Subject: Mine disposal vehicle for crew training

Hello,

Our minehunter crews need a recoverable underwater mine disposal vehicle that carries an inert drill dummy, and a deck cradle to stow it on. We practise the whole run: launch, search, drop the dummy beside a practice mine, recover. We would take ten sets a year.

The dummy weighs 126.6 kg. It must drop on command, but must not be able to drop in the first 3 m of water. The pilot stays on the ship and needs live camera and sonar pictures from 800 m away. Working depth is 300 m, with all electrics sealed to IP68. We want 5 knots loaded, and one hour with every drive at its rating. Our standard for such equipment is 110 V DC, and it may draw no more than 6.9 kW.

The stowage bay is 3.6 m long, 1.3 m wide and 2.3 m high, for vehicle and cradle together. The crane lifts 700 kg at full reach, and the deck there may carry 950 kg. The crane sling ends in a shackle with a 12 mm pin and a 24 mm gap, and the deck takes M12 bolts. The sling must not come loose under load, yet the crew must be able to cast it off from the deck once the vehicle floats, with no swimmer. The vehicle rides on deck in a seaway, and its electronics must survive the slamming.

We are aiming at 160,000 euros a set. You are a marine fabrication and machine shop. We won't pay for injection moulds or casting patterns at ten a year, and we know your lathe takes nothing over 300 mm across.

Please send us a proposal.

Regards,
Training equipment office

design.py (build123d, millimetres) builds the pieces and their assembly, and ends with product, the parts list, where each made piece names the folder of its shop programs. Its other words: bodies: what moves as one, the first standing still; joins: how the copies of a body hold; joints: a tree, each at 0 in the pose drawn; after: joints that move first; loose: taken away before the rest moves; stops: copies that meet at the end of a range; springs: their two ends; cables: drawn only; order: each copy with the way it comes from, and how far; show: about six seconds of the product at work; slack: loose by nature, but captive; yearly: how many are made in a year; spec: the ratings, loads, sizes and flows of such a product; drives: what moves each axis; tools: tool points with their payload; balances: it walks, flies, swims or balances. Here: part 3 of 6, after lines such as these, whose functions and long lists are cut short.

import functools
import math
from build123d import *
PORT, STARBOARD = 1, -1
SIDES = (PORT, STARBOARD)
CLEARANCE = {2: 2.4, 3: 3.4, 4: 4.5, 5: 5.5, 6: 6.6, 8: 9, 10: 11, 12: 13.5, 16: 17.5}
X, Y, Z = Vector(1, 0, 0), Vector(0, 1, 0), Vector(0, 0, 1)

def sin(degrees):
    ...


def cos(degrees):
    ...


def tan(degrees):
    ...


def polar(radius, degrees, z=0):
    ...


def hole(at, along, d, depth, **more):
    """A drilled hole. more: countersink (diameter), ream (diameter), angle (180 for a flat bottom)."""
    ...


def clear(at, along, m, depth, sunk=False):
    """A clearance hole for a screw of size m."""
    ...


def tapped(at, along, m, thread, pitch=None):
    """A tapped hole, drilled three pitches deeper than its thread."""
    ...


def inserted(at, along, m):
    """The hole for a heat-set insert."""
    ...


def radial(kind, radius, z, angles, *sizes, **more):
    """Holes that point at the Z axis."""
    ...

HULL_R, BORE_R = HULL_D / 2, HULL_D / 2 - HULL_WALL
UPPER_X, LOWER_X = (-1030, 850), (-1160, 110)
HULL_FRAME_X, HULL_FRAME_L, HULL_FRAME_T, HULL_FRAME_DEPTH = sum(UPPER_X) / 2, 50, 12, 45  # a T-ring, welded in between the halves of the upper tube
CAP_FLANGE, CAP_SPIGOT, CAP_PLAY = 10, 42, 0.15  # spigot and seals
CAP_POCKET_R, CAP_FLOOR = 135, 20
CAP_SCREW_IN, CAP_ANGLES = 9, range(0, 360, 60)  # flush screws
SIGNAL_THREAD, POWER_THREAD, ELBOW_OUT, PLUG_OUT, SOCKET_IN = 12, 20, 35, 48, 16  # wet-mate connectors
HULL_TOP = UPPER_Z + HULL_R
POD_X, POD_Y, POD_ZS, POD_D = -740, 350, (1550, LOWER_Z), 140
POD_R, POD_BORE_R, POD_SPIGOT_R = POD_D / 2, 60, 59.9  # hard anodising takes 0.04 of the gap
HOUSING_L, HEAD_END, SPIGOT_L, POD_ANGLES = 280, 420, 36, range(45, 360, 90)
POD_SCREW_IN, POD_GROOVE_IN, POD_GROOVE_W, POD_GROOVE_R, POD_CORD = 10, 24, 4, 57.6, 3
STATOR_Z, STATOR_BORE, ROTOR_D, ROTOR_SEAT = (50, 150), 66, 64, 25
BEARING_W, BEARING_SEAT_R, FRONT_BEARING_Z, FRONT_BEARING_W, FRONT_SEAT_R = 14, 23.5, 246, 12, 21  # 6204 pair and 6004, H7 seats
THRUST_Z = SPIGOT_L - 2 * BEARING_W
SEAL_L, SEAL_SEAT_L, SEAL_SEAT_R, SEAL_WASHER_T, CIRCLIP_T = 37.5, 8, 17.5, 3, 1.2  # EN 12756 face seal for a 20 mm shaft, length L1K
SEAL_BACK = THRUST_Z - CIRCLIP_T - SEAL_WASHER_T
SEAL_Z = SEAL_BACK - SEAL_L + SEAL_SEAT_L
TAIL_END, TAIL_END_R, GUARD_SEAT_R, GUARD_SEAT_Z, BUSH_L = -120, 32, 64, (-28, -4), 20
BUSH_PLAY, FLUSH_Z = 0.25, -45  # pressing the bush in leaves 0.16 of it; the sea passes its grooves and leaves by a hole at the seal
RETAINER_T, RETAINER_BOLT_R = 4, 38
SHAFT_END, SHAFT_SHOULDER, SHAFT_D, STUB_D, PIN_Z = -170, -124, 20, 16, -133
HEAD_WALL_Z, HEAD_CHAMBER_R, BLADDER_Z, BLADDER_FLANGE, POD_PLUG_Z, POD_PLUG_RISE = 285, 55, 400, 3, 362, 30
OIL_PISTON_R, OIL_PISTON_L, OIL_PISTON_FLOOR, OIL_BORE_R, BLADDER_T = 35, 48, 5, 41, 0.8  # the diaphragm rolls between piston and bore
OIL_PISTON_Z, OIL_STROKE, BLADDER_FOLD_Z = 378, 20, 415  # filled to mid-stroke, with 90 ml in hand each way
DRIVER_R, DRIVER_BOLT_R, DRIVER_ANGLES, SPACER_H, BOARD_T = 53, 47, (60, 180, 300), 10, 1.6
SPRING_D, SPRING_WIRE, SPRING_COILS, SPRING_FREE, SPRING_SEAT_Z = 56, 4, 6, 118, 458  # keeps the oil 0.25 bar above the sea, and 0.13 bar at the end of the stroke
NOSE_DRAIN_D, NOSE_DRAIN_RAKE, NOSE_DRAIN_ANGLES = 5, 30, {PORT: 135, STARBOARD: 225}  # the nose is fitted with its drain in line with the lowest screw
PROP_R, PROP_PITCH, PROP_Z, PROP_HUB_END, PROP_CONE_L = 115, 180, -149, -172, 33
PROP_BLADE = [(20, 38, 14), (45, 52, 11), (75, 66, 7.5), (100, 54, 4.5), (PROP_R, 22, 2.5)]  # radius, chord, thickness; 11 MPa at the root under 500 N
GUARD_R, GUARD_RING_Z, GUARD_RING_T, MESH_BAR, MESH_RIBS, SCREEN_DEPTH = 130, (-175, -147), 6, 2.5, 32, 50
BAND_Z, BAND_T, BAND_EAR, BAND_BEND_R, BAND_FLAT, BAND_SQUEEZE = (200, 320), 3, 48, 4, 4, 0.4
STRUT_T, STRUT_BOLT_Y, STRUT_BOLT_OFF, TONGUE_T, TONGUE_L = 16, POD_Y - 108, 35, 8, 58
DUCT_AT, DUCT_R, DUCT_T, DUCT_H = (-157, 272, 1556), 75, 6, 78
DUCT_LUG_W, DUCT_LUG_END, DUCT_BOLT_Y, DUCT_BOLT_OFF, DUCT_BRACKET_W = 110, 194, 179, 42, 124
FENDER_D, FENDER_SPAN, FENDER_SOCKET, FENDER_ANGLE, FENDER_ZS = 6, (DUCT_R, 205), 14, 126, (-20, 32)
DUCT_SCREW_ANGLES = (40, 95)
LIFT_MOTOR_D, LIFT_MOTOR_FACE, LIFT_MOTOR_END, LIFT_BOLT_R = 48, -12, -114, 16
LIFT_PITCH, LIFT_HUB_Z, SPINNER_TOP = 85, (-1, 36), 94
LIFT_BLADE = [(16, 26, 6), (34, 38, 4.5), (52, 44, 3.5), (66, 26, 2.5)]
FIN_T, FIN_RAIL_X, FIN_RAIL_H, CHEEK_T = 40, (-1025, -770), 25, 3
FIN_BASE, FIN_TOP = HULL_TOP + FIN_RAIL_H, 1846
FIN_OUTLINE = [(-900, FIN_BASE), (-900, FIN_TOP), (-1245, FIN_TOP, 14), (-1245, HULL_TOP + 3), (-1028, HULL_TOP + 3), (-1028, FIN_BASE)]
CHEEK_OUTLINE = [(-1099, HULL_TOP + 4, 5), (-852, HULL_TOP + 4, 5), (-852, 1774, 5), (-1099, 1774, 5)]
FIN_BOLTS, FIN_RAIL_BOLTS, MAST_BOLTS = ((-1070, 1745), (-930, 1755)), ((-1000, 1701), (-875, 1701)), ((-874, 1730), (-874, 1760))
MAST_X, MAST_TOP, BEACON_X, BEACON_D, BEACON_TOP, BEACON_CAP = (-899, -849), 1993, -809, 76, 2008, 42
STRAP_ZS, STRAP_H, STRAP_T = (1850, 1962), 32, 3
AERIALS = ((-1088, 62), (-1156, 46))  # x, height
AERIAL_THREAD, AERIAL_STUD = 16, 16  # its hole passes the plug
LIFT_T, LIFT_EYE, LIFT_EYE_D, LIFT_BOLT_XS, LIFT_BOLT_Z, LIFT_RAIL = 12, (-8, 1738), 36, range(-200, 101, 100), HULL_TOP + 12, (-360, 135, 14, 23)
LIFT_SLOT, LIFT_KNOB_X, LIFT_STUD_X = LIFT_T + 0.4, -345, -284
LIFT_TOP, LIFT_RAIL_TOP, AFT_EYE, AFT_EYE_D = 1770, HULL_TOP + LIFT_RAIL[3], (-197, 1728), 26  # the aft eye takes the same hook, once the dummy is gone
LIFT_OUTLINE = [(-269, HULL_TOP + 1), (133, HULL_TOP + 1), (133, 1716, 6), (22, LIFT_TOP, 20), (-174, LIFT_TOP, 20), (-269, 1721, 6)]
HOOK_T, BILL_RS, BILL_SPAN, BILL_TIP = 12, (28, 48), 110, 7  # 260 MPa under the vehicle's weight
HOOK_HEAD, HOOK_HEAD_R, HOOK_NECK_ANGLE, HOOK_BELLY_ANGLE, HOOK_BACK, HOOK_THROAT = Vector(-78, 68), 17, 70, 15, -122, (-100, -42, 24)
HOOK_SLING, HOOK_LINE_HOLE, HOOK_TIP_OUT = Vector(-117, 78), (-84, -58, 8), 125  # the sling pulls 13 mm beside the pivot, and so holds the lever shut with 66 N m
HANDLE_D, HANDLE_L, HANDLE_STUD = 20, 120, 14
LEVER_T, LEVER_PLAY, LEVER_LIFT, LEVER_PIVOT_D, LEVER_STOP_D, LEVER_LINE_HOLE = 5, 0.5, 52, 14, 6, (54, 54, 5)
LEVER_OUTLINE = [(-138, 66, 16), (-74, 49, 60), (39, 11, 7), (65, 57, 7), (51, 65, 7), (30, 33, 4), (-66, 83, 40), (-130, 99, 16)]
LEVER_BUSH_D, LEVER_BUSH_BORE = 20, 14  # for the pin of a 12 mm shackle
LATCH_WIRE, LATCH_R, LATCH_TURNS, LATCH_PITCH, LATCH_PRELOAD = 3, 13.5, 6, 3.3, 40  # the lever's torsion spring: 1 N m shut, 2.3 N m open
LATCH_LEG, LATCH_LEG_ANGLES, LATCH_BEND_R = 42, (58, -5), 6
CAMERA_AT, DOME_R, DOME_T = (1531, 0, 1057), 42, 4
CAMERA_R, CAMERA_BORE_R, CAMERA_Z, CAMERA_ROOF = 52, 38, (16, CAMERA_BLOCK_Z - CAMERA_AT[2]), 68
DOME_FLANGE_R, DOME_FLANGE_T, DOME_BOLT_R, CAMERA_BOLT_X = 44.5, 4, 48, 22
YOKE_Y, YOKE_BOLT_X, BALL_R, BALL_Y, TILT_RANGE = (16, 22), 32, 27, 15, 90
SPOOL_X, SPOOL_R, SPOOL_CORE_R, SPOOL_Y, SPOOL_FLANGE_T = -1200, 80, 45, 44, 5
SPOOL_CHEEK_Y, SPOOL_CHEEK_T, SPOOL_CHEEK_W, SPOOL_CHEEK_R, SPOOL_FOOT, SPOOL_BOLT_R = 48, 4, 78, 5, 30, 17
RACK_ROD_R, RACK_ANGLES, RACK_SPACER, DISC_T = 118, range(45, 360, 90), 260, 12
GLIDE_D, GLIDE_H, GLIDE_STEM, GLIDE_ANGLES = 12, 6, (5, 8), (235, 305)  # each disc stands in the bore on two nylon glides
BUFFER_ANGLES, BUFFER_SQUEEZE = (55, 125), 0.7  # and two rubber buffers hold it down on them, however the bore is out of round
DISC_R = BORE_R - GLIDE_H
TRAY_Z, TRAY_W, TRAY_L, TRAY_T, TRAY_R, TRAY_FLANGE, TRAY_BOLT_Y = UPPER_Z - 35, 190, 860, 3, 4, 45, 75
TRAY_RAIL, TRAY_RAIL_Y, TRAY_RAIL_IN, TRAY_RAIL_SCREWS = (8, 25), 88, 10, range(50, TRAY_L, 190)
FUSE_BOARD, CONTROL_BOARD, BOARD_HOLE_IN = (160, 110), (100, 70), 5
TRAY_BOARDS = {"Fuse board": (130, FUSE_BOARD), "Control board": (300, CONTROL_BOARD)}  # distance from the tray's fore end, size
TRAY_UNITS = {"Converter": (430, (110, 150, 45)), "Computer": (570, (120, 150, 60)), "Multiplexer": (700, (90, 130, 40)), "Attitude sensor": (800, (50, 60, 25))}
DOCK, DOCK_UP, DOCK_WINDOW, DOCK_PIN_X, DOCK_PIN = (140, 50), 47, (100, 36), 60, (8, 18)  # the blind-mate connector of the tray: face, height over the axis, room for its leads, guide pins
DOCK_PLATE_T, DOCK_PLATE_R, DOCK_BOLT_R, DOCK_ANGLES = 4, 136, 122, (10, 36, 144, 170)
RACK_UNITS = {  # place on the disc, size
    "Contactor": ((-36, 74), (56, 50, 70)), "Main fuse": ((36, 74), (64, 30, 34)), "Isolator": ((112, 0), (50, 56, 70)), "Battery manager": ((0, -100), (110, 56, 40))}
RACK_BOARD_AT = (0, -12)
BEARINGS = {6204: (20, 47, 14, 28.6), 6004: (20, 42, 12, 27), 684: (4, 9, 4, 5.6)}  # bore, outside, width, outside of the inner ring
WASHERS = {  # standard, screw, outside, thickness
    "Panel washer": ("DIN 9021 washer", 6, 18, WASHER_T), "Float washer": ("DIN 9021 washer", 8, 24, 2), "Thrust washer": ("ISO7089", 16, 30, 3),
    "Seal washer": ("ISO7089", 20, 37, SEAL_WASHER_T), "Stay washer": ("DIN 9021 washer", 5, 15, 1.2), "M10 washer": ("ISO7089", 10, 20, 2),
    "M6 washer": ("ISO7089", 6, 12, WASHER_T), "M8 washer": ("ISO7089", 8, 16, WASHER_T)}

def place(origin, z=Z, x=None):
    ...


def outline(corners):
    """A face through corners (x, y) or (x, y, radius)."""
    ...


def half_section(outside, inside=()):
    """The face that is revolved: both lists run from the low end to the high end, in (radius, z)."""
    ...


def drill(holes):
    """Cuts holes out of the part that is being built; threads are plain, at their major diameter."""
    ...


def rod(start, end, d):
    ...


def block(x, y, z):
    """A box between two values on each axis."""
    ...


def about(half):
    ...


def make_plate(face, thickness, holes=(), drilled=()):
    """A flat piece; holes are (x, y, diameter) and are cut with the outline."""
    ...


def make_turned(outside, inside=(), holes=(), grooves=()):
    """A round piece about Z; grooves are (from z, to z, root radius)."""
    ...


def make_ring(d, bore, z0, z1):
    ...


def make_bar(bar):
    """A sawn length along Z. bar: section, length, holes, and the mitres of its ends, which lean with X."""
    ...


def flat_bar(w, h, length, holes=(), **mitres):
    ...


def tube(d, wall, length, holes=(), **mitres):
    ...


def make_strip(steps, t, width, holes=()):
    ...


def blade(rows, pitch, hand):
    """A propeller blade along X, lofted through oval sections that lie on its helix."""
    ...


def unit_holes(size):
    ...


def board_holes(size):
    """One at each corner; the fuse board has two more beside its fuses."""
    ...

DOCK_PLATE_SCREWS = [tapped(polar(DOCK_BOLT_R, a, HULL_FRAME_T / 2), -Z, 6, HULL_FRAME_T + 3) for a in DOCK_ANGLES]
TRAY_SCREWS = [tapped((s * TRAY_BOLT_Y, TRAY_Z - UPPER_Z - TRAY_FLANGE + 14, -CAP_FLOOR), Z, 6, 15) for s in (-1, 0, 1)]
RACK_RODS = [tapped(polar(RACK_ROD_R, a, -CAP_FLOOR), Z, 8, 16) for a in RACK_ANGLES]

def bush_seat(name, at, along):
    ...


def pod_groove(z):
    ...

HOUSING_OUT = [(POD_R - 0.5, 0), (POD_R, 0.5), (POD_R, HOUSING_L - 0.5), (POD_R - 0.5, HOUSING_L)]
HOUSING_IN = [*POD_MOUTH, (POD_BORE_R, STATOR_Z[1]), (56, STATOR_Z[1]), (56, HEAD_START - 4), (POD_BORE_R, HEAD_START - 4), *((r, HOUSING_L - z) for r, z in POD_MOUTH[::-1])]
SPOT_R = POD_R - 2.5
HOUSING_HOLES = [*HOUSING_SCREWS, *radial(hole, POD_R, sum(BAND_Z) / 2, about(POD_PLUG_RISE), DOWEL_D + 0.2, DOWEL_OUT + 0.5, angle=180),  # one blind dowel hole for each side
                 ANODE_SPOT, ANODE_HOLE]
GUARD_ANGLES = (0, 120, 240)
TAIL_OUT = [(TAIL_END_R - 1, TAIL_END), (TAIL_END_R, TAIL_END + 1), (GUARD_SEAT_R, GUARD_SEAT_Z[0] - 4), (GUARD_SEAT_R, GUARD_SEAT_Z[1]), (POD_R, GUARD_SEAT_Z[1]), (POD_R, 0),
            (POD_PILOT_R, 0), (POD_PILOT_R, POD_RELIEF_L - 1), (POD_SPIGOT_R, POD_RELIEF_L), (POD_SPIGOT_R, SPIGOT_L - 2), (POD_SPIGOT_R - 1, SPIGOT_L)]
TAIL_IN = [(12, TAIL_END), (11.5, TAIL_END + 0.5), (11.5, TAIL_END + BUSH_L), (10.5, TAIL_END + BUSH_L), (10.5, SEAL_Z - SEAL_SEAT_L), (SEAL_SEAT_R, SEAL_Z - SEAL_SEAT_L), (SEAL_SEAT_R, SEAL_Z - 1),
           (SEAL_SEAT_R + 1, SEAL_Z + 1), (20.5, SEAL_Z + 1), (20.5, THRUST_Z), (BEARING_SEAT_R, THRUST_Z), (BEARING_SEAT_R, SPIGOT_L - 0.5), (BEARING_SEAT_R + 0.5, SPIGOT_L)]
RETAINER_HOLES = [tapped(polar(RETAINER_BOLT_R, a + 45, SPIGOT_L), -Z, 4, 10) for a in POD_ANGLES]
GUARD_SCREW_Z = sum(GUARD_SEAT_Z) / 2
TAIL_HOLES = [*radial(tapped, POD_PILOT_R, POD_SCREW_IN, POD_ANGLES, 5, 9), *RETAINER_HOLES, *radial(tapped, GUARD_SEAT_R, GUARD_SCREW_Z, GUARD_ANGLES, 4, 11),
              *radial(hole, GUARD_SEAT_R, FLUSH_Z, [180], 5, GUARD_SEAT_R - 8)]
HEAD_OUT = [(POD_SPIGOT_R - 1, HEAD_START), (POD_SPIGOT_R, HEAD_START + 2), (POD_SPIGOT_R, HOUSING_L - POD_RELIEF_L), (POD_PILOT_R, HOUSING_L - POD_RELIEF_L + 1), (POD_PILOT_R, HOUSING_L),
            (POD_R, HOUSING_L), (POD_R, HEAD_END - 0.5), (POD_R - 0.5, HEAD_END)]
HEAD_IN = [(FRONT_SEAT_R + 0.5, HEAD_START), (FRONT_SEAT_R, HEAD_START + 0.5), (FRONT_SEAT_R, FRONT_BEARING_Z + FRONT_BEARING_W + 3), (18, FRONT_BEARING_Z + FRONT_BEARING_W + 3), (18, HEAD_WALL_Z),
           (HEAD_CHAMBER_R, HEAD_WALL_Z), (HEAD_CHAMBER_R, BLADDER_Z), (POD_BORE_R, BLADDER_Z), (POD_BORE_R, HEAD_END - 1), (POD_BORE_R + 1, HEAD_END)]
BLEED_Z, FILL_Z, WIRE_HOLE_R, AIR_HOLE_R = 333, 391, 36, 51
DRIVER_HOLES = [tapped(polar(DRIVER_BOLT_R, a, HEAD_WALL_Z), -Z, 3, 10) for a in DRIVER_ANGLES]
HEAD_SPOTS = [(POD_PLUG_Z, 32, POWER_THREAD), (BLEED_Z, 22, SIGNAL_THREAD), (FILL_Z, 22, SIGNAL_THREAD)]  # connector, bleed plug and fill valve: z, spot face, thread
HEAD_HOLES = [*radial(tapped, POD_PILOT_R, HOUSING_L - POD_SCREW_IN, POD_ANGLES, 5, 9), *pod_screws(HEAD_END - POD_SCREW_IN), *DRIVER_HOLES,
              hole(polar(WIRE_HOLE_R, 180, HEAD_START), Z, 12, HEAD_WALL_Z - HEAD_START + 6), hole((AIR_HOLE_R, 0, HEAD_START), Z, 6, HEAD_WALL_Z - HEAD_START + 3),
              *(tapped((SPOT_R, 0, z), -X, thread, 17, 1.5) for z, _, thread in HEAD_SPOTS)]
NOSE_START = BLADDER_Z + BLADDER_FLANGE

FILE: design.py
NOSE_OUT = [(POD_SPIGOT_R - 1, NOSE_START), (POD_SPIGOT_R - 0.1, NOSE_START + 1), (POD_SPIGOT_R - 0.1, HEAD_END), (POD_R, HEAD_END), (6, HEAD_END + math.sqrt(POD_R ** 2 - 6 ** 2), POD_R)]
OIL_BORE_END = OIL_PISTON_Z + OIL_STROKE + OIL_PISTON_L + 2
NOSE_IN = [(OIL_BORE_R + 1, NOSE_START), (OIL_BORE_R, NOSE_START + 1), (OIL_BORE_R, OIL_BORE_END), (SPRING_D / 2 + 2, OIL_BORE_END), (SPRING_D / 2 + 0.2, SPRING_SEAT_Z - 4),
           (SPRING_D / 2 + 0.2, SPRING_SEAT_Z), (3, SPRING_SEAT_Z), (3, NOSE_OUT[-1][1])]
OIL_PISTON_OUT = [(OIL_PISTON_R - 2, 0), (OIL_PISTON_R, 2), (OIL_PISTON_R, OIL_PISTON_L - 1), (OIL_PISTON_R - 1, OIL_PISTON_L)]
OIL_PISTON_IN = [(0, OIL_PISTON_FLOOR), (SPRING_D / 2 + 0.2, OIL_PISTON_FLOOR), (SPRING_D / 2 + 0.2, OIL_PISTON_FLOOR + 6), (SPRING_D / 2 + 2, OIL_PISTON_FLOOR + 12), (SPRING_D / 2 + 2, OIL_PISTON_L)]
NOSE_DRAIN_WAY = polar(cos(NOSE_DRAIN_RAKE), NOSE_DRAIN_ANGLES[PORT], sin(NOSE_DRAIN_RAKE))  # square to the dome, from the bore beyond the fold's travel
NOSE_HOLES = [*radial(tapped, POD_SPIGOT_R - 0.1, HEAD_END - POD_SCREW_IN, POD_ANGLES, 5, 13),
              hole(Z * HEAD_END + NOSE_DRAIN_WAY * POD_R, -NOSE_DRAIN_WAY, NOSE_DRAIN_D, POD_R - OIL_BORE_R)]
K6, H6, RUNNING, SHRINK, STATOR_SHRINK = 0.012, 0.006, 0.06, 0.03, 0.09  # on the diameter; the stator stays tight in a housing that is 40 K warmer
SHAFT_LANDS = [(STUB_D - RUNNING, SHAFT_END, SHAFT_SHOULDER), (SHAFT_D - BUSH_PLAY, SHAFT_SHOULDER, TAIL_END + BUSH_L + 4), (SHAFT_D - H6, TAIL_END + BUSH_L + 4, THRUST_Z - 3),
               (SHAFT_D + K6, THRUST_Z - 3, SPIGOT_L), (ROTOR_SEAT + SHRINK, SPIGOT_L, STATOR_Z[1]),
               (ROTOR_SEAT - 0.1, STATOR_Z[1], FRONT_BEARING_Z), (SHAFT_D + K6, FRONT_BEARING_Z, FRONT_BEARING_Z + FRONT_BEARING_W + 2)]  # diameter, from, to
CIRCLIP_GROOVE = (THRUST_Z - CIRCLIP_T - 0.1, THRUST_Z, 9.5)  # DIN 471 for 20 mm
SHAFT_HOLES = [tapped((0, 0, SHAFT_END), Z, 6, 16), hole((STUB_D / 2, 0, PIN_Z), -X, 4.8, STUB_D + 4, ream=4.98)]


def shaft_line():
    line = [(d / 2, z) for d, z0, z1 in SHAFT_LANDS for z in (z0, z1)]
    (r0, z0), (r1, z1) = line[0], line[-1]
    return [(r0 - 1, z0), (r0, z0 + 1), *line[1:-1], (r1, z1 - 1), (r1 - 1, z1)]


def make_pod_housing():
    return make_turned(HOUSING_OUT, HOUSING_IN, HOUSING_HOLES)


def make_pod_tail():
    """Holds the two thrust bearings, the face seal and the outer bush."""
    return make_turned(TAIL_OUT, TAIL_IN, TAIL_HOLES, [pod_groove(POD_GROOVE_IN)])


def make_pod_head():
    """Holds the floating bearing, the driver board, the connector, the fill valve, the bleed plug and the bladder."""
    spot_faces = [hole((POD_R, 0, z), -X, d, POD_R - SPOT_R) for z, d, _ in HEAD_SPOTS]
    return make_turned(HEAD_OUT, HEAD_IN, [*spot_faces, *HEAD_HOLES], [pod_groove(HOUSING_L - POD_GROOVE_IN)])


def make_pod_nose():
    """Clamps the bladder's rim, backs its fold and seats its spring; the sea comes in through the small hole, where a rod also gauges the oil, and runs out by the drain."""
    return make_turned(NOSE_OUT, NOSE_IN, NOSE_HOLES)


def make_shaft():
    return make_turned(shaft_line(), holes=SHAFT_HOLES, grooves=[CIRCLIP_GROOVE])


def make_retainer():
    with BuildSketch() as face:
        Circle(RETAINER_BOLT_R + 8)
    return make_plate(face.sketch, RETAINER_T, [(0, 0, 40), *((*h["at"][:2], CLEARANCE[4]) for h in RETAINER_HOLES)])


def make_stator():
    r, bore, (z0, z1) = POD_BORE_R + STATOR_SHRINK / 2, STATOR_BORE / 2, STATOR_Z
    return make_turned([(50, z0 - 4), (54, z0), (r, z0), (r, z1), (54, z1), (50, z1 + 14)], [(bore + 12, z0 - 4), (bore + 10, z0), (bore, z0), (bore, z1), (bore + 1, z1 + 14)])


def make_rotor():
    return make_ring(ROTOR_D, ROTOR_SEAT, STATOR_Z[0] + 2, STATOR_Z[1] - 2)


def make_oil_piston():
    return make_turned(OIL_PISTON_OUT, [(0, 0), *OIL_PISTON_IN])


def make_bladder():
    """A rolling diaphragm: over the piston's crown, up its skirt, round the fold and back down the bore."""
    def side(t, rim):
        fold = (OIL_BORE_R - OIL_PISTON_R) / 2 - t
        return [(0, OIL_PISTON_Z - t), (OIL_PISTON_R + t, OIL_PISTON_Z - t), (OIL_PISTON_R + t, BLADDER_FOLD_Z), (OIL_BORE_R - t, BLADDER_FOLD_Z, -fold), (OIL_BORE_R - t, rim), (POD_SPIGOT_R, rim)]

    return make_turned(side(BLADDER_T, BLADDER_Z), side(0, NOSE_START + 0.6))


SPRING_FITTED = SPRING_SEAT_Z - OIL_PISTON_Z - OIL_PISTON_FLOOR


def make_bladder_spring():
    """Drawn as the room that its coils take."""
    return make_ring(SPRING_D, SPRING_D - 2 * SPRING_WIRE, 0, SPRING_FITTED)


def make_bearing_ring(code, inner):
    bore, outside, width, race = BEARINGS[code]
    return make_ring(race, bore, 0, width) if inner else make_ring(outside, race + 0.6, 0, width)


def make_circlip():
    with BuildSketch() as face:
        with Locations((-0.4, 0)):
            Circle(11.7)
        with Locations((11.6, 0)):
            RectangleRounded(4, 10, 1.5)
        Circle(CIRCLIP_GROOVE[2], mode=Mode.SUBTRACT)
        Rectangle(30, 2, align=(Align.MIN, Align.CENTER), mode=Mode.SUBTRACT)
    return make_plate(face.sketch, CIRCLIP_T, [(11.6, s * 3, 2) for s in (-1, 1)])


def make_seal_seat():
    return make_ring(2 * SEAL_SEAT_R + 0.6, SHAFT_D + 1, SEAL_Z - SEAL_SEAT_L, SEAL_Z)


def make_seal_head():
    """Bellows, spring and carbon face; a washer on the circlip backs it."""
    return make_ring(33, SHAFT_D - 0.5, SEAL_Z, SEAL_BACK)


def make_shaft_bush():
    with BuildPart() as part:
        add(make_ring(23.08, SHAFT_D, 0, BUSH_L))
        add([rod(polar(SHAFT_D / 2 - 1, a), polar(SHAFT_D / 2 - 1, a, BUSH_L), 3.4) for a in GUARD_ANGLES], mode=Mode.SUBTRACT)
    return part.part


def make_driver_board():
    """The motor leads come through the large hole."""
    with BuildSketch() as face:
        Circle(DRIVER_R)
        with Locations((-WIRE_HOLE_R, 0)):
            Circle(5.5, mode=Mode.SUBTRACT)
    return make_plate(face.sketch, BOARD_T, [(*h["at"][:2], 3.2) for h in DRIVER_HOLES])


def make_propeller(hand):
    """Three blades; the drive pin lies in the slot, and the thrust washer in the recess."""
    with BuildPart() as part:
        revolve(half_section([(25, PROP_HUB_END), (TAIL_END_R - 1, SHAFT_SHOULDER)], [(STUB_D / 2 + 0.1, PROP_HUB_END), (STUB_D / 2 + 0.1, SHAFT_SHOULDER)]), Axis.Z)
        for angle in GUARD_ANGLES:
            add(Pos(0, 0, PROP_Z) * Rot(0, 0, angle) * blade(PROP_BLADE, PROP_PITCH, hand))
        add(block(about(19), about(2.6), (PIN_Z - 3, SHAFT_SHOULDER + 1)), mode=Mode.SUBTRACT)
        _, _, washer, thickness = WASHERS["Thrust washer"]
        drill([hole((0, 0, SHAFT_SHOULDER), -Z, washer + 1.2, thickness)])
    return part.part


def make_right_propeller():
    return make_propeller(1)


def make_left_propeller():
    return make_propeller(-1)


PROP_CONE_OUT = [(8, -PROP_CONE_L), (25, 0, 75)]
PROP_CONE_IN = [(6.5, -PROP_CONE_L), (6.5, -15), (3.3, -15), (3.3, 0)]


def make_propeller_cone():
    return make_turned(PROP_CONE_OUT, PROP_CONE_IN)


SCREEN_BOLT_R, SCREEN_RIM = GUARD_R - 6, 6
SCREEN_SCREWS = [clear(polar(SCREEN_BOLT_R, a, GUARD_RING_Z[0] - SCREEN_RIM), Z, 4, SCREEN_RIM + 1) for a in POD_ANGLES]
GUARD_SCREWS = radial(clear, POD_R, GUARD_SCREW_Z, [a + POD_PLUG_RISE for a in GUARD_ANGLES], 4, POD_R - GUARD_SEAT_R + 1)


def make_guard():
    """A ring on four spokes, with a cone of mesh between it and the collar."""
    (r0, z0), (r1, z1) = (POD_R - 3, GUARD_SEAT_Z[0] + 3), (GUARD_R - 3, GUARD_RING_Z[1] - 2)
    bars = [make_ring(2 * (r0 + (r1 - r0) * k / 8) + MESH_BAR + 1, 2 * (r0 + (r1 - r0) * k / 8) - MESH_BAR - 1, z0 + (z1 - z0) * k / 8 - 1, z0 + (z1 - z0) * k / 8 + 1) for k in range(1, 8)]
    for k in range(MESH_RIBS):
        deep, wide = (2.6, 7) if k % (MESH_RIBS // 4) == 0 else (MESH_BAR / 2 + 0.3, 2.4)
        rib = Plane.XZ.offset(-wide / 2) * outline([(r0 - deep, z0), (r1 - deep, z1), (r1 + deep, z1), (r0 + deep, z0)])
        bars.append(Rot(0, 0, 360 * k / MESH_RIBS) * Solid.extrude(rib, -Y * wide))
    with BuildPart() as part:
        revolve(half_section([(POD_R, z) for z in GUARD_SEAT_Z], [(GUARD_SEAT_R + 0.2, z) for z in GUARD_SEAT_Z]), Axis.Z)
        revolve(half_section([(GUARD_R, z) for z in GUARD_RING_Z], [(GUARD_R - GUARD_RING_T, z) for z in GUARD_RING_Z]), Axis.Z)
        add([rod(polar(SCREEN_BOLT_R, a, GUARD_RING_Z[0]), polar(SCREEN_BOLT_R, a, GUARD_RING_Z[0] + 16), 9) for a in POD_ANGLES])
        add(bars)
        drill([*GUARD_SCREWS, *(hole(polar(SCREEN_BOLT_R, a, GUARD_RING_Z[0]), Z, 2.8, 13) for a in POD_ANGLES)])
    return part.part


def make_screen():
    """A dished grid that closes the guard astern."""
    rim, edge, pitch = GUARD_RING_Z[0], GUARD_R - 12, 17
    sweep = ((edge + 4) ** 2 + SCREEN_DEPTH ** 2) / (2 * SCREEN_DEPTH)
    cells = [(pitch * i, pitch * j) for i in range(-7, 8) for j in range(-7, 8) if math.hypot(i, j) * pitch < edge - 2]
    with BuildPart() as part:
        revolve(half_section([(0, rim - 4 - SCREEN_DEPTH), (edge + 4, rim - 4, sweep)], [(0, rim - 1 - SCREEN_DEPTH), (edge + 4, rim - 1, sweep)]), Axis.Z)
        with BuildSketch(Plane.XY.offset(rim), ):
            with Locations(*cells):
                Rectangle(pitch - 2, pitch - 2)
            Circle(edge - 1, mode=Mode.INTERSECT)
        extrude(amount=-SCREEN_DEPTH - 10, mode=Mode.SUBTRACT)
        revolve(half_section([(GUARD_R, rim - SCREEN_RIM), (GUARD_R, rim)], [(edge + 1, rim - SCREEN_RIM), (edge + 1, rim)]), Axis.Z)
        drill(SCREEN_SCREWS)
    return part.part

def band_shape():
    """The steps of the pod band, and how far the pod's axis lies from the ends of its ears."""
    ring, bend, ear = POD_R + BAND_T / 2, BAND_BEND_R + BAND_T / 2, (TONGUE_T + BAND_T) / 2 + BAND_SQUEEZE
    turn = math.degrees(math.acos((ear + bend) / math.hypot(ring + bend, BAND_FLAT)) - math.atan(BAND_FLAT / (ring + bend)))
    steps = [BAND_EAR, (-turn, BAND_BEND_R), BAND_FLAT, (180 + 2 * turn, POD_R), BAND_FLAT, (-turn, BAND_BEND_R), BAND_EAR]
    return steps, BAND_EAR + (ring + bend) * sin(turn) + BAND_FLAT * cos(turn)


BAND_STEPS, BAND_REACH = band_shape()
BAND_STACK = TONGUE_T + 2 * (BAND_T + BAND_SQUEEZE)
BAND_HOLES = [clear((BAND_REACH - POD_Y + STRUT_BOLT_Y, s * STRUT_BOLT_OFF, z), way * Z, 8, BAND_T + 1) for z, way in ((BAND_STACK, -1), (0, 1)) for s in (-1, 1)]


def make_pod_band():
    """Two bolts draw its ears on to the strut's tongue, and so the band tight round the pod."""
    return make_strip(BAND_STEPS, BAND_T, BAND_Z[1] - BAND_Z[0], BAND_HOLES)


# ================================================================ vertical thruster
LIFT_MOTOR_HOLES = [tapped(polar(LIFT_BOLT_R, a + 30, LIFT_MOTOR_FACE), -Z, 4, 10) for a in GUARD_ANGLES]
DUCT_SCREWS = radial(hole, DUCT_R, 0, DUCT_SCREW_ANGLES, 2.8, DUCT_T + 1)
CLEVIS_T, CLEVIS_Z = 10, POD_ZS[0] - DUCT_AT[2]


def make_duct(side):
    """Ring, motor spider, the clevis that grips the lug, and the sockets of the two fenders."""
    half, inner, grip = DUCT_H / 2, DUCT_R - DUCT_T, STRUT_T / 2 + 0.15
    back, lug_end = HULL_R + 4 - DUCT_AT[1], DUCT_LUG_END + 1 - DUCT_AT[1]
    with BuildPart() as part:
        revolve(half_section([(DUCT_R + 2, -half), (DUCT_R + 2, 4 - half), (DUCT_R, 4 - half), (DUCT_R, half - 4), (DUCT_R + 2, half - 4), (DUCT_R + 2, half)]), Axis.Z)
        add(block(about(DUCT_BRACKET_W / 2), (back, -36), about(half - 1)))
        add([rod(polar(inner, FENDER_ANGLE, z), polar(DUCT_R + FENDER_SOCKET, FENDER_ANGLE, z), 2 * FENDER_D) for z in FENDER_ZS])
        revolve(half_section([(inner + 3, -half), (inner, 6 - half), (inner, half - 6), (inner + 3, half)]), Axis.Z, mode=Mode.SUBTRACT)
        add(block(about(DUCT_LUG_W / 2 + 0.5), (back, lug_end), (CLEVIS_Z - grip, CLEVIS_Z + grip)), mode=Mode.SUBTRACT)
        for z in ((CLEVIS_Z + grip + CLEVIS_T, half - 5), (5 - half, CLEVIS_Z - grip - CLEVIS_T)):
            add(block(about(DUCT_BRACKET_W / 2), (back + 4, lug_end), z), mode=Mode.SUBTRACT)
        add(rod((0, 0, LIFT_MOTOR_FACE - 10), (0, 0, LIFT_MOTOR_FACE + 6), LIFT_MOTOR_D + 8))
        add([Rot(0, 0, a + 90) * block((20, inner + 2), about(2.5), (8 - half, LIFT_MOTOR_FACE + 4)) for a in GUARD_ANGLES])
        bolts = [(s * DUCT_BOLT_OFF, DUCT_BOLT_Y - DUCT_AT[1]) for s in (-1, 1)]
        drill([hole((0, 0, -half), Z, LIFT_MOTOR_D + 0.4, half + LIFT_MOTOR_FACE), hole((0, 0, 0), -Z, 15, 20), *(clear((*h["at"][:2], 0), -Z, 4, 14) for h in LIFT_MOTOR_HOLES),
               *(clear((x, y, half), -Z, 6, DUCT_H) for x, y in bolts), *(hole((x, y, s * half), -s * Z, 14, 7) for x, y in bolts for s in (-1, 1)),
               *(h for z in FENDER_ZS for h in radial(hole, DUCT_R + FENDER_SOCKET, z, [FENDER_ANGLE], FENDER_D + 0.2, FENDER_SOCKET)), *DUCT_SCREWS])
        if side == STARBOARD:
            mirror(about=Plane.XZ, mode=Mode.REPLACE)
    return part.part


def make_port_duct():
    return make_duct(PORT)


def make_starboard_duct():
    return make_duct(STARBOARD)


def make_fender():
    """A soft rod that keeps lines out of the gap to the pod, and gives way to a knock."""
    return make_ring(FENDER_D, 0, *FENDER_SPAN)


def make_lift_motor():
    r = LIFT_MOTOR_D / 2
    return make_turned([(6, LIFT_MOTOR_END), (13, LIFT_MOTOR_END + 3), (r, -58), (r, LIFT_MOTOR_FACE)], holes=[*LIFT_MOTOR_HOLES, hole((0, 0, LIFT_MOTOR_FACE), -Z, 12.1, 30)])


def flatted(d, z0, z1):
    """A shaft end, or its hole, with a flat toward +X."""
    return rod((0, 0, z0), (0, 0, z1), d).cut(block((d / 2 - 1, d), about(d), (z0 - 1, z1 + 1))).solid()


def make_lift_motor_shaft():
    with BuildPart() as part:
        add(rod((0, 0, LIFT_MOTOR_FACE - 30), (0, 0, LIFT_HUB_Z[0]), 12))
        add(flatted(10, LIFT_HUB_Z[0], LIFT_HUB_Z[1] - 2))
        drill([tapped((0, 0, LIFT_HUB_Z[1] - 2), -Z, 5, 13)])
    return part.part


def make_lift_propeller():
    with BuildPart() as part:
        add(rod((0, 0, LIFT_HUB_Z[0]), (0, 0, LIFT_HUB_Z[1]), LIFT_MOTOR_D))
        for angle in GUARD_ANGLES:
            add(Pos(0, 0, sum(LIFT_HUB_Z) / 2) * Rot(0, 0, angle) * blade(LIFT_BLADE, LIFT_PITCH, 1))
        add(flatted(10.2, *LIFT_HUB_Z), mode=Mode.SUBTRACT)
    return part.part


SPINNER_L = SPINNER_TOP - LIFT_HUB_Z[1]
SPINNER_OUT = [(LIFT_MOTOR_D / 2, 0), (LIFT_MOTOR_D / 2, SPINNER_L - 14), (LIFT_MOTOR_D / 2 - 14, SPINNER_L, 14)]
SPINNER_IN = [(2.75, 0), (2.75, 18), (5, 18), (5, SPINNER_L)]


def make_spinner():
    return make_turned(SPINNER_OUT, SPINNER_IN)


# ================================================================ fin, mast and lifting fitting
FIN_HOLES = [bush_seat("Aerial bush", (x, FIN_TOP, FIN_T / 2), -Y) for x, _ in AERIALS]
MAST_POST = flat_bar(MAST_X[1] - MAST_X[0], FIN_T, MAST_TOP - FIN_BASE, [*(clear((0, FIN_T / 2, z - FIN_BASE), -Y, 6, FIN_T + 4) for _, z in MAST_BOLTS),
                                                                        *(tapped((0, FIN_T / 2, z + STRAP_H / 2 - FIN_BASE), -Y, 5, 16) for z in STRAP_ZS)])


def make_fin():
    """Hollow aft, where the aerials' leads run down."""
    with BuildPart() as part:
        extrude(outline(FIN_OUTLINE), FIN_T)
        fillet([e for f in part.faces().filter_by(Axis.Z) for e in f.edges() if e.center().Y > FIN_TOP - 12 or e.center().X < FIN_OUTLINE[2][0] + 1], 9)
        add(block((FIN_OUTLINE[2][0] + 14, AERIALS[0][0] + 10), (HULL_TOP - 20, FIN_TOP - AERIAL_STUD), (5, FIN_T - 5)), mode=Mode.SUBTRACT)
        drill([*FIN_HOLES, *(clear((x, z, 0), Z, 6, FIN_T + 1) for x, z in FIN_BOLTS)])
    return part.part


def make_fin_cheek():
    return make_plate(outline(CHEEK_OUTLINE), CHEEK_T, [(x, z, CLEARANCE[6]) for x, z in (*FIN_BOLTS, *FIN_RAIL_BOLTS, *MAST_BOLTS)])


def make_mast_post():
    return make_bar(MAST_POST)


STRAP_HOLE = clear((sum(MAST_X) / 2 - BEACON_X, FIN_T / 2 + STRAP_T + 0.1, STRAP_H / 2), -Y, 5, STRAP_T + 1)


def make_beacon_strap():
    with BuildPart() as part:
        with BuildSketch():
            for grow, mode in ((STRAP_T + 0.1, Mode.ADD), (0.1, Mode.SUBTRACT)):
                Circle(BEACON_D / 2 + grow + 0.1, mode=mode)
                with Locations((MAST_X[0] - BEACON_X - grow, 0)):
                    Rectangle(MAST_X[1] - MAST_X[0] + 20, FIN_T + 2 * grow, align=(Align.MIN, Align.CENTER), mode=mode)
        extrude(amount=STRAP_H)
        drill([STRAP_HOLE])
    return part.part


def make_beacon():
    top = BEACON_TOP - FIN_BASE
    return make_turned([(5, -13), (5, 0), (BEACON_D / 2, 0), (BEACON_D / 2, top - 3), (BEACON_D / 2 - 3, top)])


def make_beacon_head():
    return make_turned([(26, 0), (26, BEACON_CAP - 5), (21, BEACON_CAP, 5)])


def make_aerial(height):
    return make_turned([(AERIAL_THREAD / 2, -AERIAL_STUD), (AERIAL_THREAD / 2, 0), (11, 0), (11, height - 4), (7, height, 4)])


LIFT_HOLES = [clear((x, LIFT_BOLT_Z, 0), Z, 10, LIFT_T + 4) for x in LIFT_BOLT_XS]


def make_lifting_plate():
    """The large eye lies over the centre of mass with the dummy, for launching; from the aft one the vehicle hangs within 5 degrees of level without it."""
    return make_plate(outline(LIFT_OUTLINE), LIFT_T, [(*LIFT_EYE, LIFT_EYE_D), (*AFT_EYE, AFT_EYE_D)], LIFT_HOLES)


LIFT_GRIP = LIFT_SLOT + 2 * LIFT_RAIL[2]


def make_lift_knob():
    """A screw pin across the ends of the lift rails, for a steadying line."""
    return make_turned([(4, -40), (5, -39), (5, 0), (8, 0), (8, 8), (14, 12), (14, 20), (4, 22), (4, 27)])


def corner(point, radius):
    return (point.X, point.Y, radius)


def bill_end(radius, beyond=0):
    return polar(radius, BILL_SPAN - 90) + polar(BILL_TIP + beyond, BILL_SPAN)


def latch_leg(end):
    """Where a leg of the spring leaves its coil, and where it is hooked in: end 0 in the hook, end 1 in the lever."""
    root = HOOK_HEAD + polar(LATCH_R, LATCH_LEG_ANGLES[end] - 90)
    return root, root + polar(LATCH_LEG if end else -LATCH_LEG, LATCH_LEG_ANGLES[end])


HOOK_SWING = math.degrees(math.atan2(-HOOK_SLING.X, HOOK_SLING.Y))  # slack, it leans on the rail; loaded, it swings upright
LEVER_STOP_AT, LEVER_OUT = bill_end(sum(BILL_RS) / 2, LEVER_STOP_D / 2), HOOK_T / 2 + LEVER_PLAY + LEVER_T
LATCH_WRAP = 360 * LATCH_TURNS + LATCH_LEG_ANGLES[1] - LATCH_LEG_ANGLES[0]
LATCH_ZS = [-LEVER_OUT - LATCH_WIRE / 2 - 1 - k * LATCH_PITCH * LATCH_WRAP / 360 for k in (0, 1)]
LATCH_TIPS = [latch_leg(end)[1] + Z * z for end, z in enumerate((HOOK_T / 4, LEVER_T - LEVER_OUT - 0.2))]
LATCH_HOLES = [hole((tip.X, tip.Y, 0), Z, LATCH_WIRE + 0.2, t + 2) for tip, t in zip(LATCH_TIPS, (HOOK_T, LEVER_T))]
HOOK_HOLES = [hole(HOOK_HEAD, Z, LEVER_PIVOT_D + 0.5, HOOK_T + 5), hole((*HOOK_LINE_HOLE[:2], 0), Z, HOOK_LINE_HOLE[2], HOOK_T + 3), LATCH_HOLES[0],
              tapped((HOOK_BACK, 0, HOOK_T / 2), X, 8, HANDLE_STUD + 2)]
HOOK_PIN_END, HOOK_ARBOR_R = LEVER_OUT + 0.3, 10.5
HOOK_PIN_RIM = math.floor(LATCH_ZS[1] - LATCH_WIRE)
HOOK_PIN_OUT = [(LATCH_R + 1.5, HOOK_PIN_RIM - 2), (LATCH_R + 1.5, HOOK_PIN_RIM), (HOOK_ARBOR_R, HOOK_PIN_RIM), (HOOK_ARBOR_R, -HOOK_PIN_END), (LEVER_PIVOT_D / 2, -HOOK_PIN_END),
                (LEVER_PIVOT_D / 2, HOOK_PIN_END - 0.5), (LEVER_PIVOT_D / 2 - 0.5, HOOK_PIN_END)]
HOOK_PIN_BORE = 10.2
LEVER_BUSH = tube(LEVER_BUSH_D, (LEVER_BUSH_D - LEVER_BUSH_BORE) / 2, 2 * LEVER_OUT)


def make_lifting_hook():
    """A self-locking hook that stays on the crane's sling. Once the vehicle floats, one line lifts the lever, and a second, in the hook's back, rolls the bill out of the eye."""
    inner, outer = BILL_RS
    rail = Vector(-LIFT_GRIP / 2, LIFT_RAIL_TOP - LIFT_TOP)
    belly = [(y, rail.Y + (y - rail.X) * tan(HOOK_BELLY_ANGLE), r) for y, r in ((HOOK_BACK, 34), (rail.X + 2.5, 6))]
    bends = [corner(polar(r / cos(BILL_SPAN / 2), BILL_SPAN / 2 - 90), r) for r in BILL_RS]
    head = [corner(HOOK_HEAD + polar(HOOK_HEAD_R * math.sqrt(2), HOOK_NECK_ANGLE + s * 45), HOOK_HEAD_R - 1) for s in (-1, 1)]
    seat = HOOK_HEAD + (HOOK_SLING - HOOK_HEAD).rotate(Axis.Z, LEVER_LIFT) + polar(LEVER_BUSH_D / 2, HOOK_NECK_ANGLE - 90)  # the lifted lever's bush stops here
    back = [corner(HOOK_HEAD + polar(HOOK_HEAD_R, HOOK_NECK_ANGLE + 90) - polar(7, HOOK_NECK_ANGLE), 12), *(corner(seat + polar(run, HOOK_NECK_ANGLE), 12) for run in (9, -26)),
            (HOOK_BACK, HANDLE_D / 2 + 3, 3)]
    return make_plate(outline([*belly, (-8, -outer, 8), bends[1], corner(bill_end(outer), 6), corner(bill_end(inner), 6), bends[0], (-8, -inner, 40), HOOK_THROAT, *head, *back]), HOOK_T, drilled=HOOK_HOLES)


def make_hook_handle():
    return make_turned([(4, -HANDLE_STUD), (4, 0), (HANDLE_D / 2, 0), (HANDLE_D / 2, HANDLE_L - 4), (HANDLE_D / 2 - 4, HANDLE_L, 4)])


def make_hook_pin():
    """The lever's pivot and the arbor of its spring; the bolt clamps only this sleeve."""
    return make_turned(HOOK_PIN_OUT, [(HOOK_PIN_BORE / 2, z) for z in (HOOK_PIN_OUT[0][1], HOOK_PIN_END)])


def make_lever_bush():
    """It joins the tails of the lever's two cheeks, and takes the sling's shackle."""
    return make_bar(LEVER_BUSH)


def make_hook_lever():
    """One of two cheeks. They close the hook's throat and straddle the tip of its bill; the spring holds them down when the sling is slack, and the load when it is taut."""
    holes = [corner(HOOK_HEAD, LEVER_PIVOT_D + 0.5), corner(HOOK_SLING, LEVER_BUSH_D + 0.3), corner(LEVER_STOP_AT, LEVER_STOP_D + 0.1), LEVER_LINE_HOLE]
    return make_plate(outline(LEVER_OUTLINE), LEVER_T, holes, LATCH_HOLES[1:])


def make_latch_spring():
    """Its coils are drawn as the room that they take."""
    with BuildPart() as part:
        add(Pos(HOOK_HEAD) * make_ring(2 * LATCH_R + LATCH_WIRE + 0.1, 2 * LATCH_R - LATCH_WIRE - 0.1, LATCH_ZS[1] - LATCH_WIRE / 2 - 0.05, LATCH_ZS[0] + LATCH_WIRE / 2 + 0.05))
        for end, (z, tip) in enumerate(zip(LATCH_ZS, LATCH_TIPS)):
            root, knee = (p + Z * z for p in latch_leg(end))
            with BuildLine() as leg:
                FilletPolyline(root, knee, tip, radius=LATCH_BEND_R)
            with BuildSketch(Plane(root, z_dir=knee - root)):
                Circle(LATCH_WIRE / 2)
            sweep(path=leg.line)
    return part.part


# ================================================================ chin camera
DOME_LAND_R, DOME_CORD, DOME_TOP, DOME_RING_Z = 41, 2, CAMERA_Z[0] - 1.5, 7  # the dome bears on the land, and the O-ring lies round it
DOME_SEAT = DOME_TOP - DOME_FLANGE_T
CAMERA_OUT = [(DOME_LAND_R, DOME_TOP), (DOME_LAND_R, CAMERA_Z[0]), (CAMERA_R - 0.5, CAMERA_Z[0]), (CAMERA_R, CAMERA_Z[0] + 0.5), (CAMERA_R, CAMERA_Z[1] - 1), (CAMERA_R - 1, CAMERA_Z[1])]
CAMERA_IN = [(CAMERA_BORE_R + 0.3, DOME_TOP), (CAMERA_BORE_R, DOME_TOP + 0.3), (CAMERA_BORE_R, CAMERA_ROOF), (0, CAMERA_ROOF)]
DOME_SCREWS = [tapped(polar(DOME_BOLT_R, a, CAMERA_Z[0]), Z, 3, 9) for a in POD_ANGLES]
YOKE_SCREWS = [tapped((s * YOKE_BOLT_X, 0, CAMERA_ROOF), Z, 4, 8) for s in (-1, 1)]
CAMERA_HOLES = [*DOME_SCREWS, *YOKE_SCREWS, *(tapped((s * CAMERA_BOLT_X, 0, CAMERA_Z[1]), -Z, 6, 12) for s in (-1, 1)),
                tapped((0, 0, CAMERA_Z[1]), -Z, SIGNAL_THREAD, CAMERA_Z[1] - CAMERA_ROOF + 4, 1.5)]
DOME_RING_OUT = [(CAMERA_R - 1, DOME_RING_Z), (CAMERA_R, DOME_RING_Z + 1), (CAMERA_R, CAMERA_Z[0])]
DOME_RING_IN = [(DOME_R + 0.3, DOME_RING_Z), (DOME_R + 0.3, DOME_SEAT), (DOME_FLANGE_R + 0.2, DOME_SEAT), (DOME_FLANGE_R + 0.2, CAMERA_Z[0])]
DOME_RING_HOLES = [clear(polar(DOME_BOLT_R, a, DOME_RING_Z), Z, 3, 11) for a in POD_ANGLES]
YOKE_HOLES = [inserted((s * 10.5, YOKE_Y[1], 9), -Y, 2) for s in (-1, 1)]
YOKE_TOP_T = 6


def make_camera_housing():
    return make_turned(CAMERA_OUT, [*CAMERA_IN, (0, CAMERA_Z[1])], CAMERA_HOLES)


def make_dome_ring():
    return make_turned(DOME_RING_OUT, DOME_RING_IN, DOME_RING_HOLES)


def make_dome():
    top, inner = DOME_SEAT + DOME_FLANGE_T, DOME_R - DOME_T
    return make_turned([(0, -DOME_R), (DOME_R, 0, DOME_R), (DOME_R, DOME_SEAT), (DOME_FLANGE_R, DOME_SEAT), (DOME_FLANGE_R, top)], [(0, -inner), (inner, 0, inner), (inner, top)])


def make_yoke():
    """The bearings are bedded in epoxy, lined up by a rod through both."""
    with BuildPart() as part:
        add(rod((0, 0, CAMERA_ROOF - YOKE_TOP_T), (0, 0, CAMERA_ROOF), 2 * CAMERA_BORE_R - 0.6))
        for s in SIDES:
            add(block(about(14), (s * YOKE_Y[0], s * YOKE_Y[1]), (-9, CAMERA_ROOF - 1)))
            drill([hole((0, s * YOKE_Y[0], 0), s * Y, 9.2, 4), hole((0, s * YOKE_Y[0], 0), s * Y, 7.4, 7)])
        drill([*YOKE_HOLES, hole((0, 0, CAMERA_ROOF), -Z, 14, YOKE_TOP_T + 1), *(clear((s * YOKE_BOLT_X, 0, CAMERA_ROOF), -Z, 4, YOKE_TOP_T + 1) for s in (-1, 1))])
    return part.part


def make_camera_ball():
    """Carries the camera; the gearmotor's flatted shaft drives its port side, and a pin carries the other."""
    with BuildPart() as part:
        Sphere(BALL_R, rotation=(90, 0, 0))
        add(block(about(BALL_R), about(BALL_Y), (3 - BALL_R, BALL_R)), mode=Mode.INTERSECT)
        add(place((0, 0, 0), Y, X) * flatted(4.2, 8.8, BALL_Y + 1), mode=Mode.SUBTRACT)
        drill([hole((0, -BALL_Y, 0), Y, 4.2, 6), hole((0, 0, -BALL_R), Z, 14.2, BALL_R + 6), hole((0, 0, BALL_R), -Z, 5, BALL_R)])
    return part.part


def make_camera():
    return make_turned([(5, 2 - BALL_R), (7, 4 - BALL_R), (7, 6)])


def make_tilt_motor():
    """A worm gearmotor with an absolute encoder on its output."""
    y = YOKE_Y[1]
    with BuildPart() as part:
        add(block(about(14), (y, y + 2), (4, 14)))
        add(block(about(7), (y, y + 11), (-8, 16)))
        add(rod((0, y + 6, 15), (0, y + 6, 46), 11))
        drill([hole((0, y, 0), Y, 4.1, 8), *(clear((h["at"][0], y + 2, h["at"][2]), -Y, 2, 3) for h in YOKE_HOLES)])
    return part.part


def make_tilt_shaft():
    with BuildPart() as part:
        add(flatted(4, 9, BALL_Y + 0.5))
        add(rod((0, 0, BALL_Y + 0.5), (0, 0, YOKE_Y[1] + 8), 4))
    return part.part


# ================================================================ fibre spool
SPOOL_REACH = UPPER_X[0] - CAP_FLANGE - SPOOL_X
SPOOL_BEND = SPOOL_CHEEK_R + SPOOL_CHEEK_T
SPOOL_CHEEK_STEPS = [SPOOL_FOOT, (90, SPOOL_CHEEK_R), SPOOL_REACH + 30 - SPOOL_BEND]
SPOOL_SCREWS = [clear((SPOOL_FOOT + SPOOL_BEND, SPOOL_BOLT_R * cos(a), SPOOL_REACH + SPOOL_BOLT_R * sin(a)), -X, 4, SPOOL_CHEEK_T + 1) for a in POD_ANGLES]
SPOOL_CHEEK_HOLES = [*SPOOL_SCREWS, hole((SPOOL_FOOT + SPOOL_BEND, 0, SPOOL_REACH), -X, 20.3, SPOOL_CHEEK_T + 1), *(clear((12, s * 29, 0), Z, 6, SPOOL_CHEEK_T + 1) for s in (-1, 1))]
SPOOL_UNIT_HOLES = [tapped(polar(SPOOL_BOLT_R, a, SPOOL_CHEEK_Y + SPOOL_CHEEK_T), Z, 4, 8) for a in POD_ANGLES]
SPOOL_NECK_END, SPOOL_MOTOR_END, SPOOL_JOINT_END, SPOOL_HUB = 81, 114, 100, 22
FIBRE_PLUG_L, FIBRE_BEND_R = 20, 16
FIBRE_PLUG_END = SPOOL_HUB - SPOOL_Y + FIBRE_PLUG_L
FIBRE_WAY_Z = FIBRE_PLUG_END + FIBRE_BEND_R + 1


def make_spool_cheek():
    return make_strip(SPOOL_CHEEK_STEPS, SPOOL_CHEEK_T, SPOOL_CHEEK_W, SPOOL_CHEEK_HOLES)


def make_spool_drum():
    """A cassette, wound and tested ashore. The holes let it flood; the inner end of the fibre curves in through the slots, to the plug in its hub."""
    inner = SPOOL_Y - SPOOL_FLANGE_T
    with BuildPart() as part:
        revolve(half_section([(SPOOL_R, -SPOOL_Y), (SPOOL_R, -inner), (SPOOL_CORE_R, -inner), (SPOOL_CORE_R, inner), (SPOOL_R, inner), (SPOOL_R, SPOOL_Y)]), Axis.Z)
        revolve(half_section([(SPOOL_CORE_R - 3, -inner), (SPOOL_CORE_R - 3, inner)], [(11, -inner), (11, inner)]), Axis.Z, mode=Mode.SUBTRACT)
        add(flatted(10.2, -SPOOL_Y, SPOOL_Y), mode=Mode.SUBTRACT)
        add([block((-SPOOL_CORE_R, -30), (-24, 2), (FIBRE_WAY_Z - 2, FIBRE_WAY_Z + 2)), block((-12, 0), about(2), (FIBRE_PLUG_END, FIBRE_WAY_Z + 2))], mode=Mode.SUBTRACT)
        drill([*(h for z in (-25, 25) for h in radial(hole, SPOOL_CORE_R, z, CAP_ANGLES, 8, 5)),
               *(hole(polar(30, a, s * SPOOL_Y), -s * Z, 14, SPOOL_FLANGE_T + 1) for a in GUARD_ANGLES for s in (-1, 1))])
    return part.part


def make_fibre_plug():
    """The shaft of the rotary joint mates with it as the drum is pushed on; the flat keys both."""
    with BuildPart() as part:
        add(flatted(10, FIBRE_PLUG_END - FIBRE_PLUG_L, FIBRE_PLUG_END))
    return part.part


def make_spool_layer(inside, outside):
    return make_ring(2 * outside, 2 * inside, SPOOL_FLANGE_T - SPOOL_Y, SPOOL_Y - SPOOL_FLANGE_T)


def make_spool_unit(end, radius):
    """The case of the spool's torque motor or of its rotary joint, with a pilot that enters the cheek."""
    face = SPOOL_CHEEK_Y + SPOOL_CHEEK_T
    return make_turned([(10, SPOOL_CHEEK_Y), (10, face), (22, face), (22, SPOOL_NECK_END), (radius, SPOOL_NECK_END), (radius, end - 4), (radius - 4, end)], holes=[*SPOOL_UNIT_HOLES, hole((0, 0, SPOOL_CHEEK_Y), Z, 12.1, 20)])


def make_spool_shaft():
    with BuildPart() as part:
        add(flatted(10, SPOOL_Y - SPOOL_HUB, SPOOL_Y))
        add(rod((0, 0, SPOOL_Y), (0, 0, SPOOL_CHEEK_Y + 20), 12))
    return part.part


# ================================================================ battery and electronics
TRAY_BEND = TRAY_R + TRAY_T
TRAY_STEPS = [TRAY_FLANGE - TRAY_BEND, (90, TRAY_R), TRAY_L - 2 * TRAY_BEND, (90, TRAY_R), TRAY_FLANGE - TRAY_BEND]
TRAY_RAIL_BAR = flat_bar(*TRAY_RAIL, TRAY_L - 2 * TRAY_RAIL_IN, [tapped((0, TRAY_RAIL[1] / 2, z - TRAY_RAIL_IN), -Y, 4, 10) for z in TRAY_RAIL_SCREWS])
TRAY_RAIL_HOLES = [clear((TRAY_FLANGE, s * TRAY_RAIL_Y, z), -X, 4, TRAY_T + 1) for s in SIDES for z in TRAY_RAIL_SCREWS]
TRAY_HOLES = [*(clear((14, s * TRAY_BOLT_Y, z), way * Z, 6, TRAY_T + 1) for z, way in ((0, 1), (TRAY_L, -1)) for s in (-1, 0, 1)), *TRAY_RAIL_HOLES,
              *(clear((TRAY_FLANGE, y, along + x), -X, 3, TRAY_T + 1) for along, size in TRAY_BOARDS.values() for x, y in board_holes(size)),
              *(clear((TRAY_FLANGE, 0, along + h["at"][0]), -X, 4, TRAY_T + 1) for along, size in TRAY_UNITS.values() for h in unit_holes(size))]
TRAY_DISC_HOLES = [tapped((*h["at"][:2], 0), Z, 6, DISC_T + 3) for h in TRAY_SCREWS]
RACK_BOARD_HOLES = [tapped((RACK_BOARD_AT[0] + x, RACK_BOARD_AT[1] + y, DISC_T), -Z, 3, DISC_T + 2) for x, y in board_holes(FUSE_BOARD)]
RACK_UNIT_HOLES = [clear((x + h["at"][0], y, 0), Z, 4, DISC_T + 3, sunk=True) for (x, y), size in RACK_UNITS.values() for h in unit_holes(size)]
RACK_DISC_HOLES = [*(clear((*h["at"][:2], 0), Z, 8, DISC_T + 4) for h in RACK_RODS), *RACK_BOARD_HOLES, *RACK_UNIT_HOLES]
RACK_SPACER_BAR = tube(16, 3.5, RACK_SPACER)
GLIDE_HOLES = radial(hole, DISC_R, DISC_T / 2, (*GLIDE_ANGLES, *BUFFER_ANGLES), GLIDE_STEM[0] - 0.2, GLIDE_STEM[1] + 2, ream=GLIDE_STEM[0])
TRAY_X = UPPER_X[0] + CAP_FLOOR + TRAY_L
DOCK_XS = (TRAY_X + DISC_T, HULL_FRAME_X + HULL_FRAME_T / 2)  # the backs of its plug and of its socket
DOCK_L = (DOCK_XS[1] - DOCK_XS[0]) / 2 - 1  # the contacts wipe 6 mm, so the cap seats before the two faces meet
DOCK_SCREWS = [tapped((s * DOCK_PIN_X, DOCK_UP, 0), Z, 4, 9) for s in (-1, 1)]
DOCK_HOLES = [clear(h["at"], Z, 4, DISC_T + 3) for h in DOCK_SCREWS]
TERMINAL_IN, TERMINAL = 25, (24, 22, 26)


def make_tray():
    return make_strip(TRAY_STEPS, TRAY_T, TRAY_W, TRAY_HOLES)


def make_tray_rail():
    return make_bar(TRAY_RAIL_BAR)


def make_tray_disc():
    """Carries the free end of the tray in the bore, and the dock's plug, whose leads pass the upper window."""
    with BuildSketch() as face:
        Circle(DISC_R)
        with Locations((0, DOCK_UP)):
            RectangleRounded(*DOCK_WINDOW, 6, mode=Mode.SUBTRACT)
        with Locations((0, -15)):
            SlotOverall(220, 50, mode=Mode.SUBTRACT)
    return make_plate(face.sketch, DISC_T, drilled=[*TRAY_DISC_HOLES, *DOCK_HOLES, *GLIDE_HOLES])


def make_dock_plate():
    """It lies across the web of the hull frame, and carries the dock's socket."""
    with BuildSketch() as face:
        Circle(DOCK_PLATE_R)
        with Locations((0, DOCK_UP)):
            Rectangle(2 * HULL_R, DOCK[1] + 26, mode=Mode.INTERSECT)
            RectangleRounded(*DOCK_WINDOW, 6, mode=Mode.SUBTRACT)
    return make_plate(face.sketch, DOCK_PLATE_T, [(*h["at"][:2], CLEARANCE[h["tap"]]) for h in (*DOCK_SCREWS, *DOCK_PLATE_SCREWS)])


def make_dock_half(pins):
    """The pointed guide pins of the plug centre the floating socket before the contacts meet."""
    r, length = DOCK_PIN[0] / 2, DOCK_PIN[1]
    with BuildPart() as part:
        with BuildSketch():
            with Locations((0, DOCK_UP)):
                RectangleRounded(*DOCK, 6)
        extrude(amount=DOCK_L)
        drill(DOCK_SCREWS)
        for s in (-1, 1):
            if pins:
                add(Pos(s * DOCK_PIN_X, DOCK_UP, DOCK_L) * make_turned([(r, 0), (r, length - 8), (1, length)]))
            else:
                drill([hole((s * DOCK_PIN_X, DOCK_UP, DOCK_L), -Z, 2 * r + 0.2, length - 1, countersink=2 * r + 3)])
    return part.part


def make_rack_disc():
    with BuildSketch() as face:
        Circle(DISC_R)
        with Locations((0, 115)):
            SlotOverall(100, 30, mode=Mode.SUBTRACT)
        with Locations(RACK_BOARD_AT):
            RectangleRounded(FUSE_BOARD[0] - 30, FUSE_BOARD[1] - 30, 20, mode=Mode.SUBTRACT)
    return make_plate(face.sketch, DISC_T, drilled=[*RACK_DISC_HOLES, *GLIDE_HOLES])


def make_glide(high):
    stem = GLIDE_STEM[0] / 2 + 0.04
    return make_turned([(stem - 0.5, -GLIDE_STEM[1]), (stem, 1 - GLIDE_STEM[1]), (stem, 0), (GLIDE_D / 2, 0), (GLIDE_D / 2, high - 2), (GLIDE_D / 2 - 2, high)])


def make_rack_spacer():
    return make_bar(RACK_SPACER_BAR)
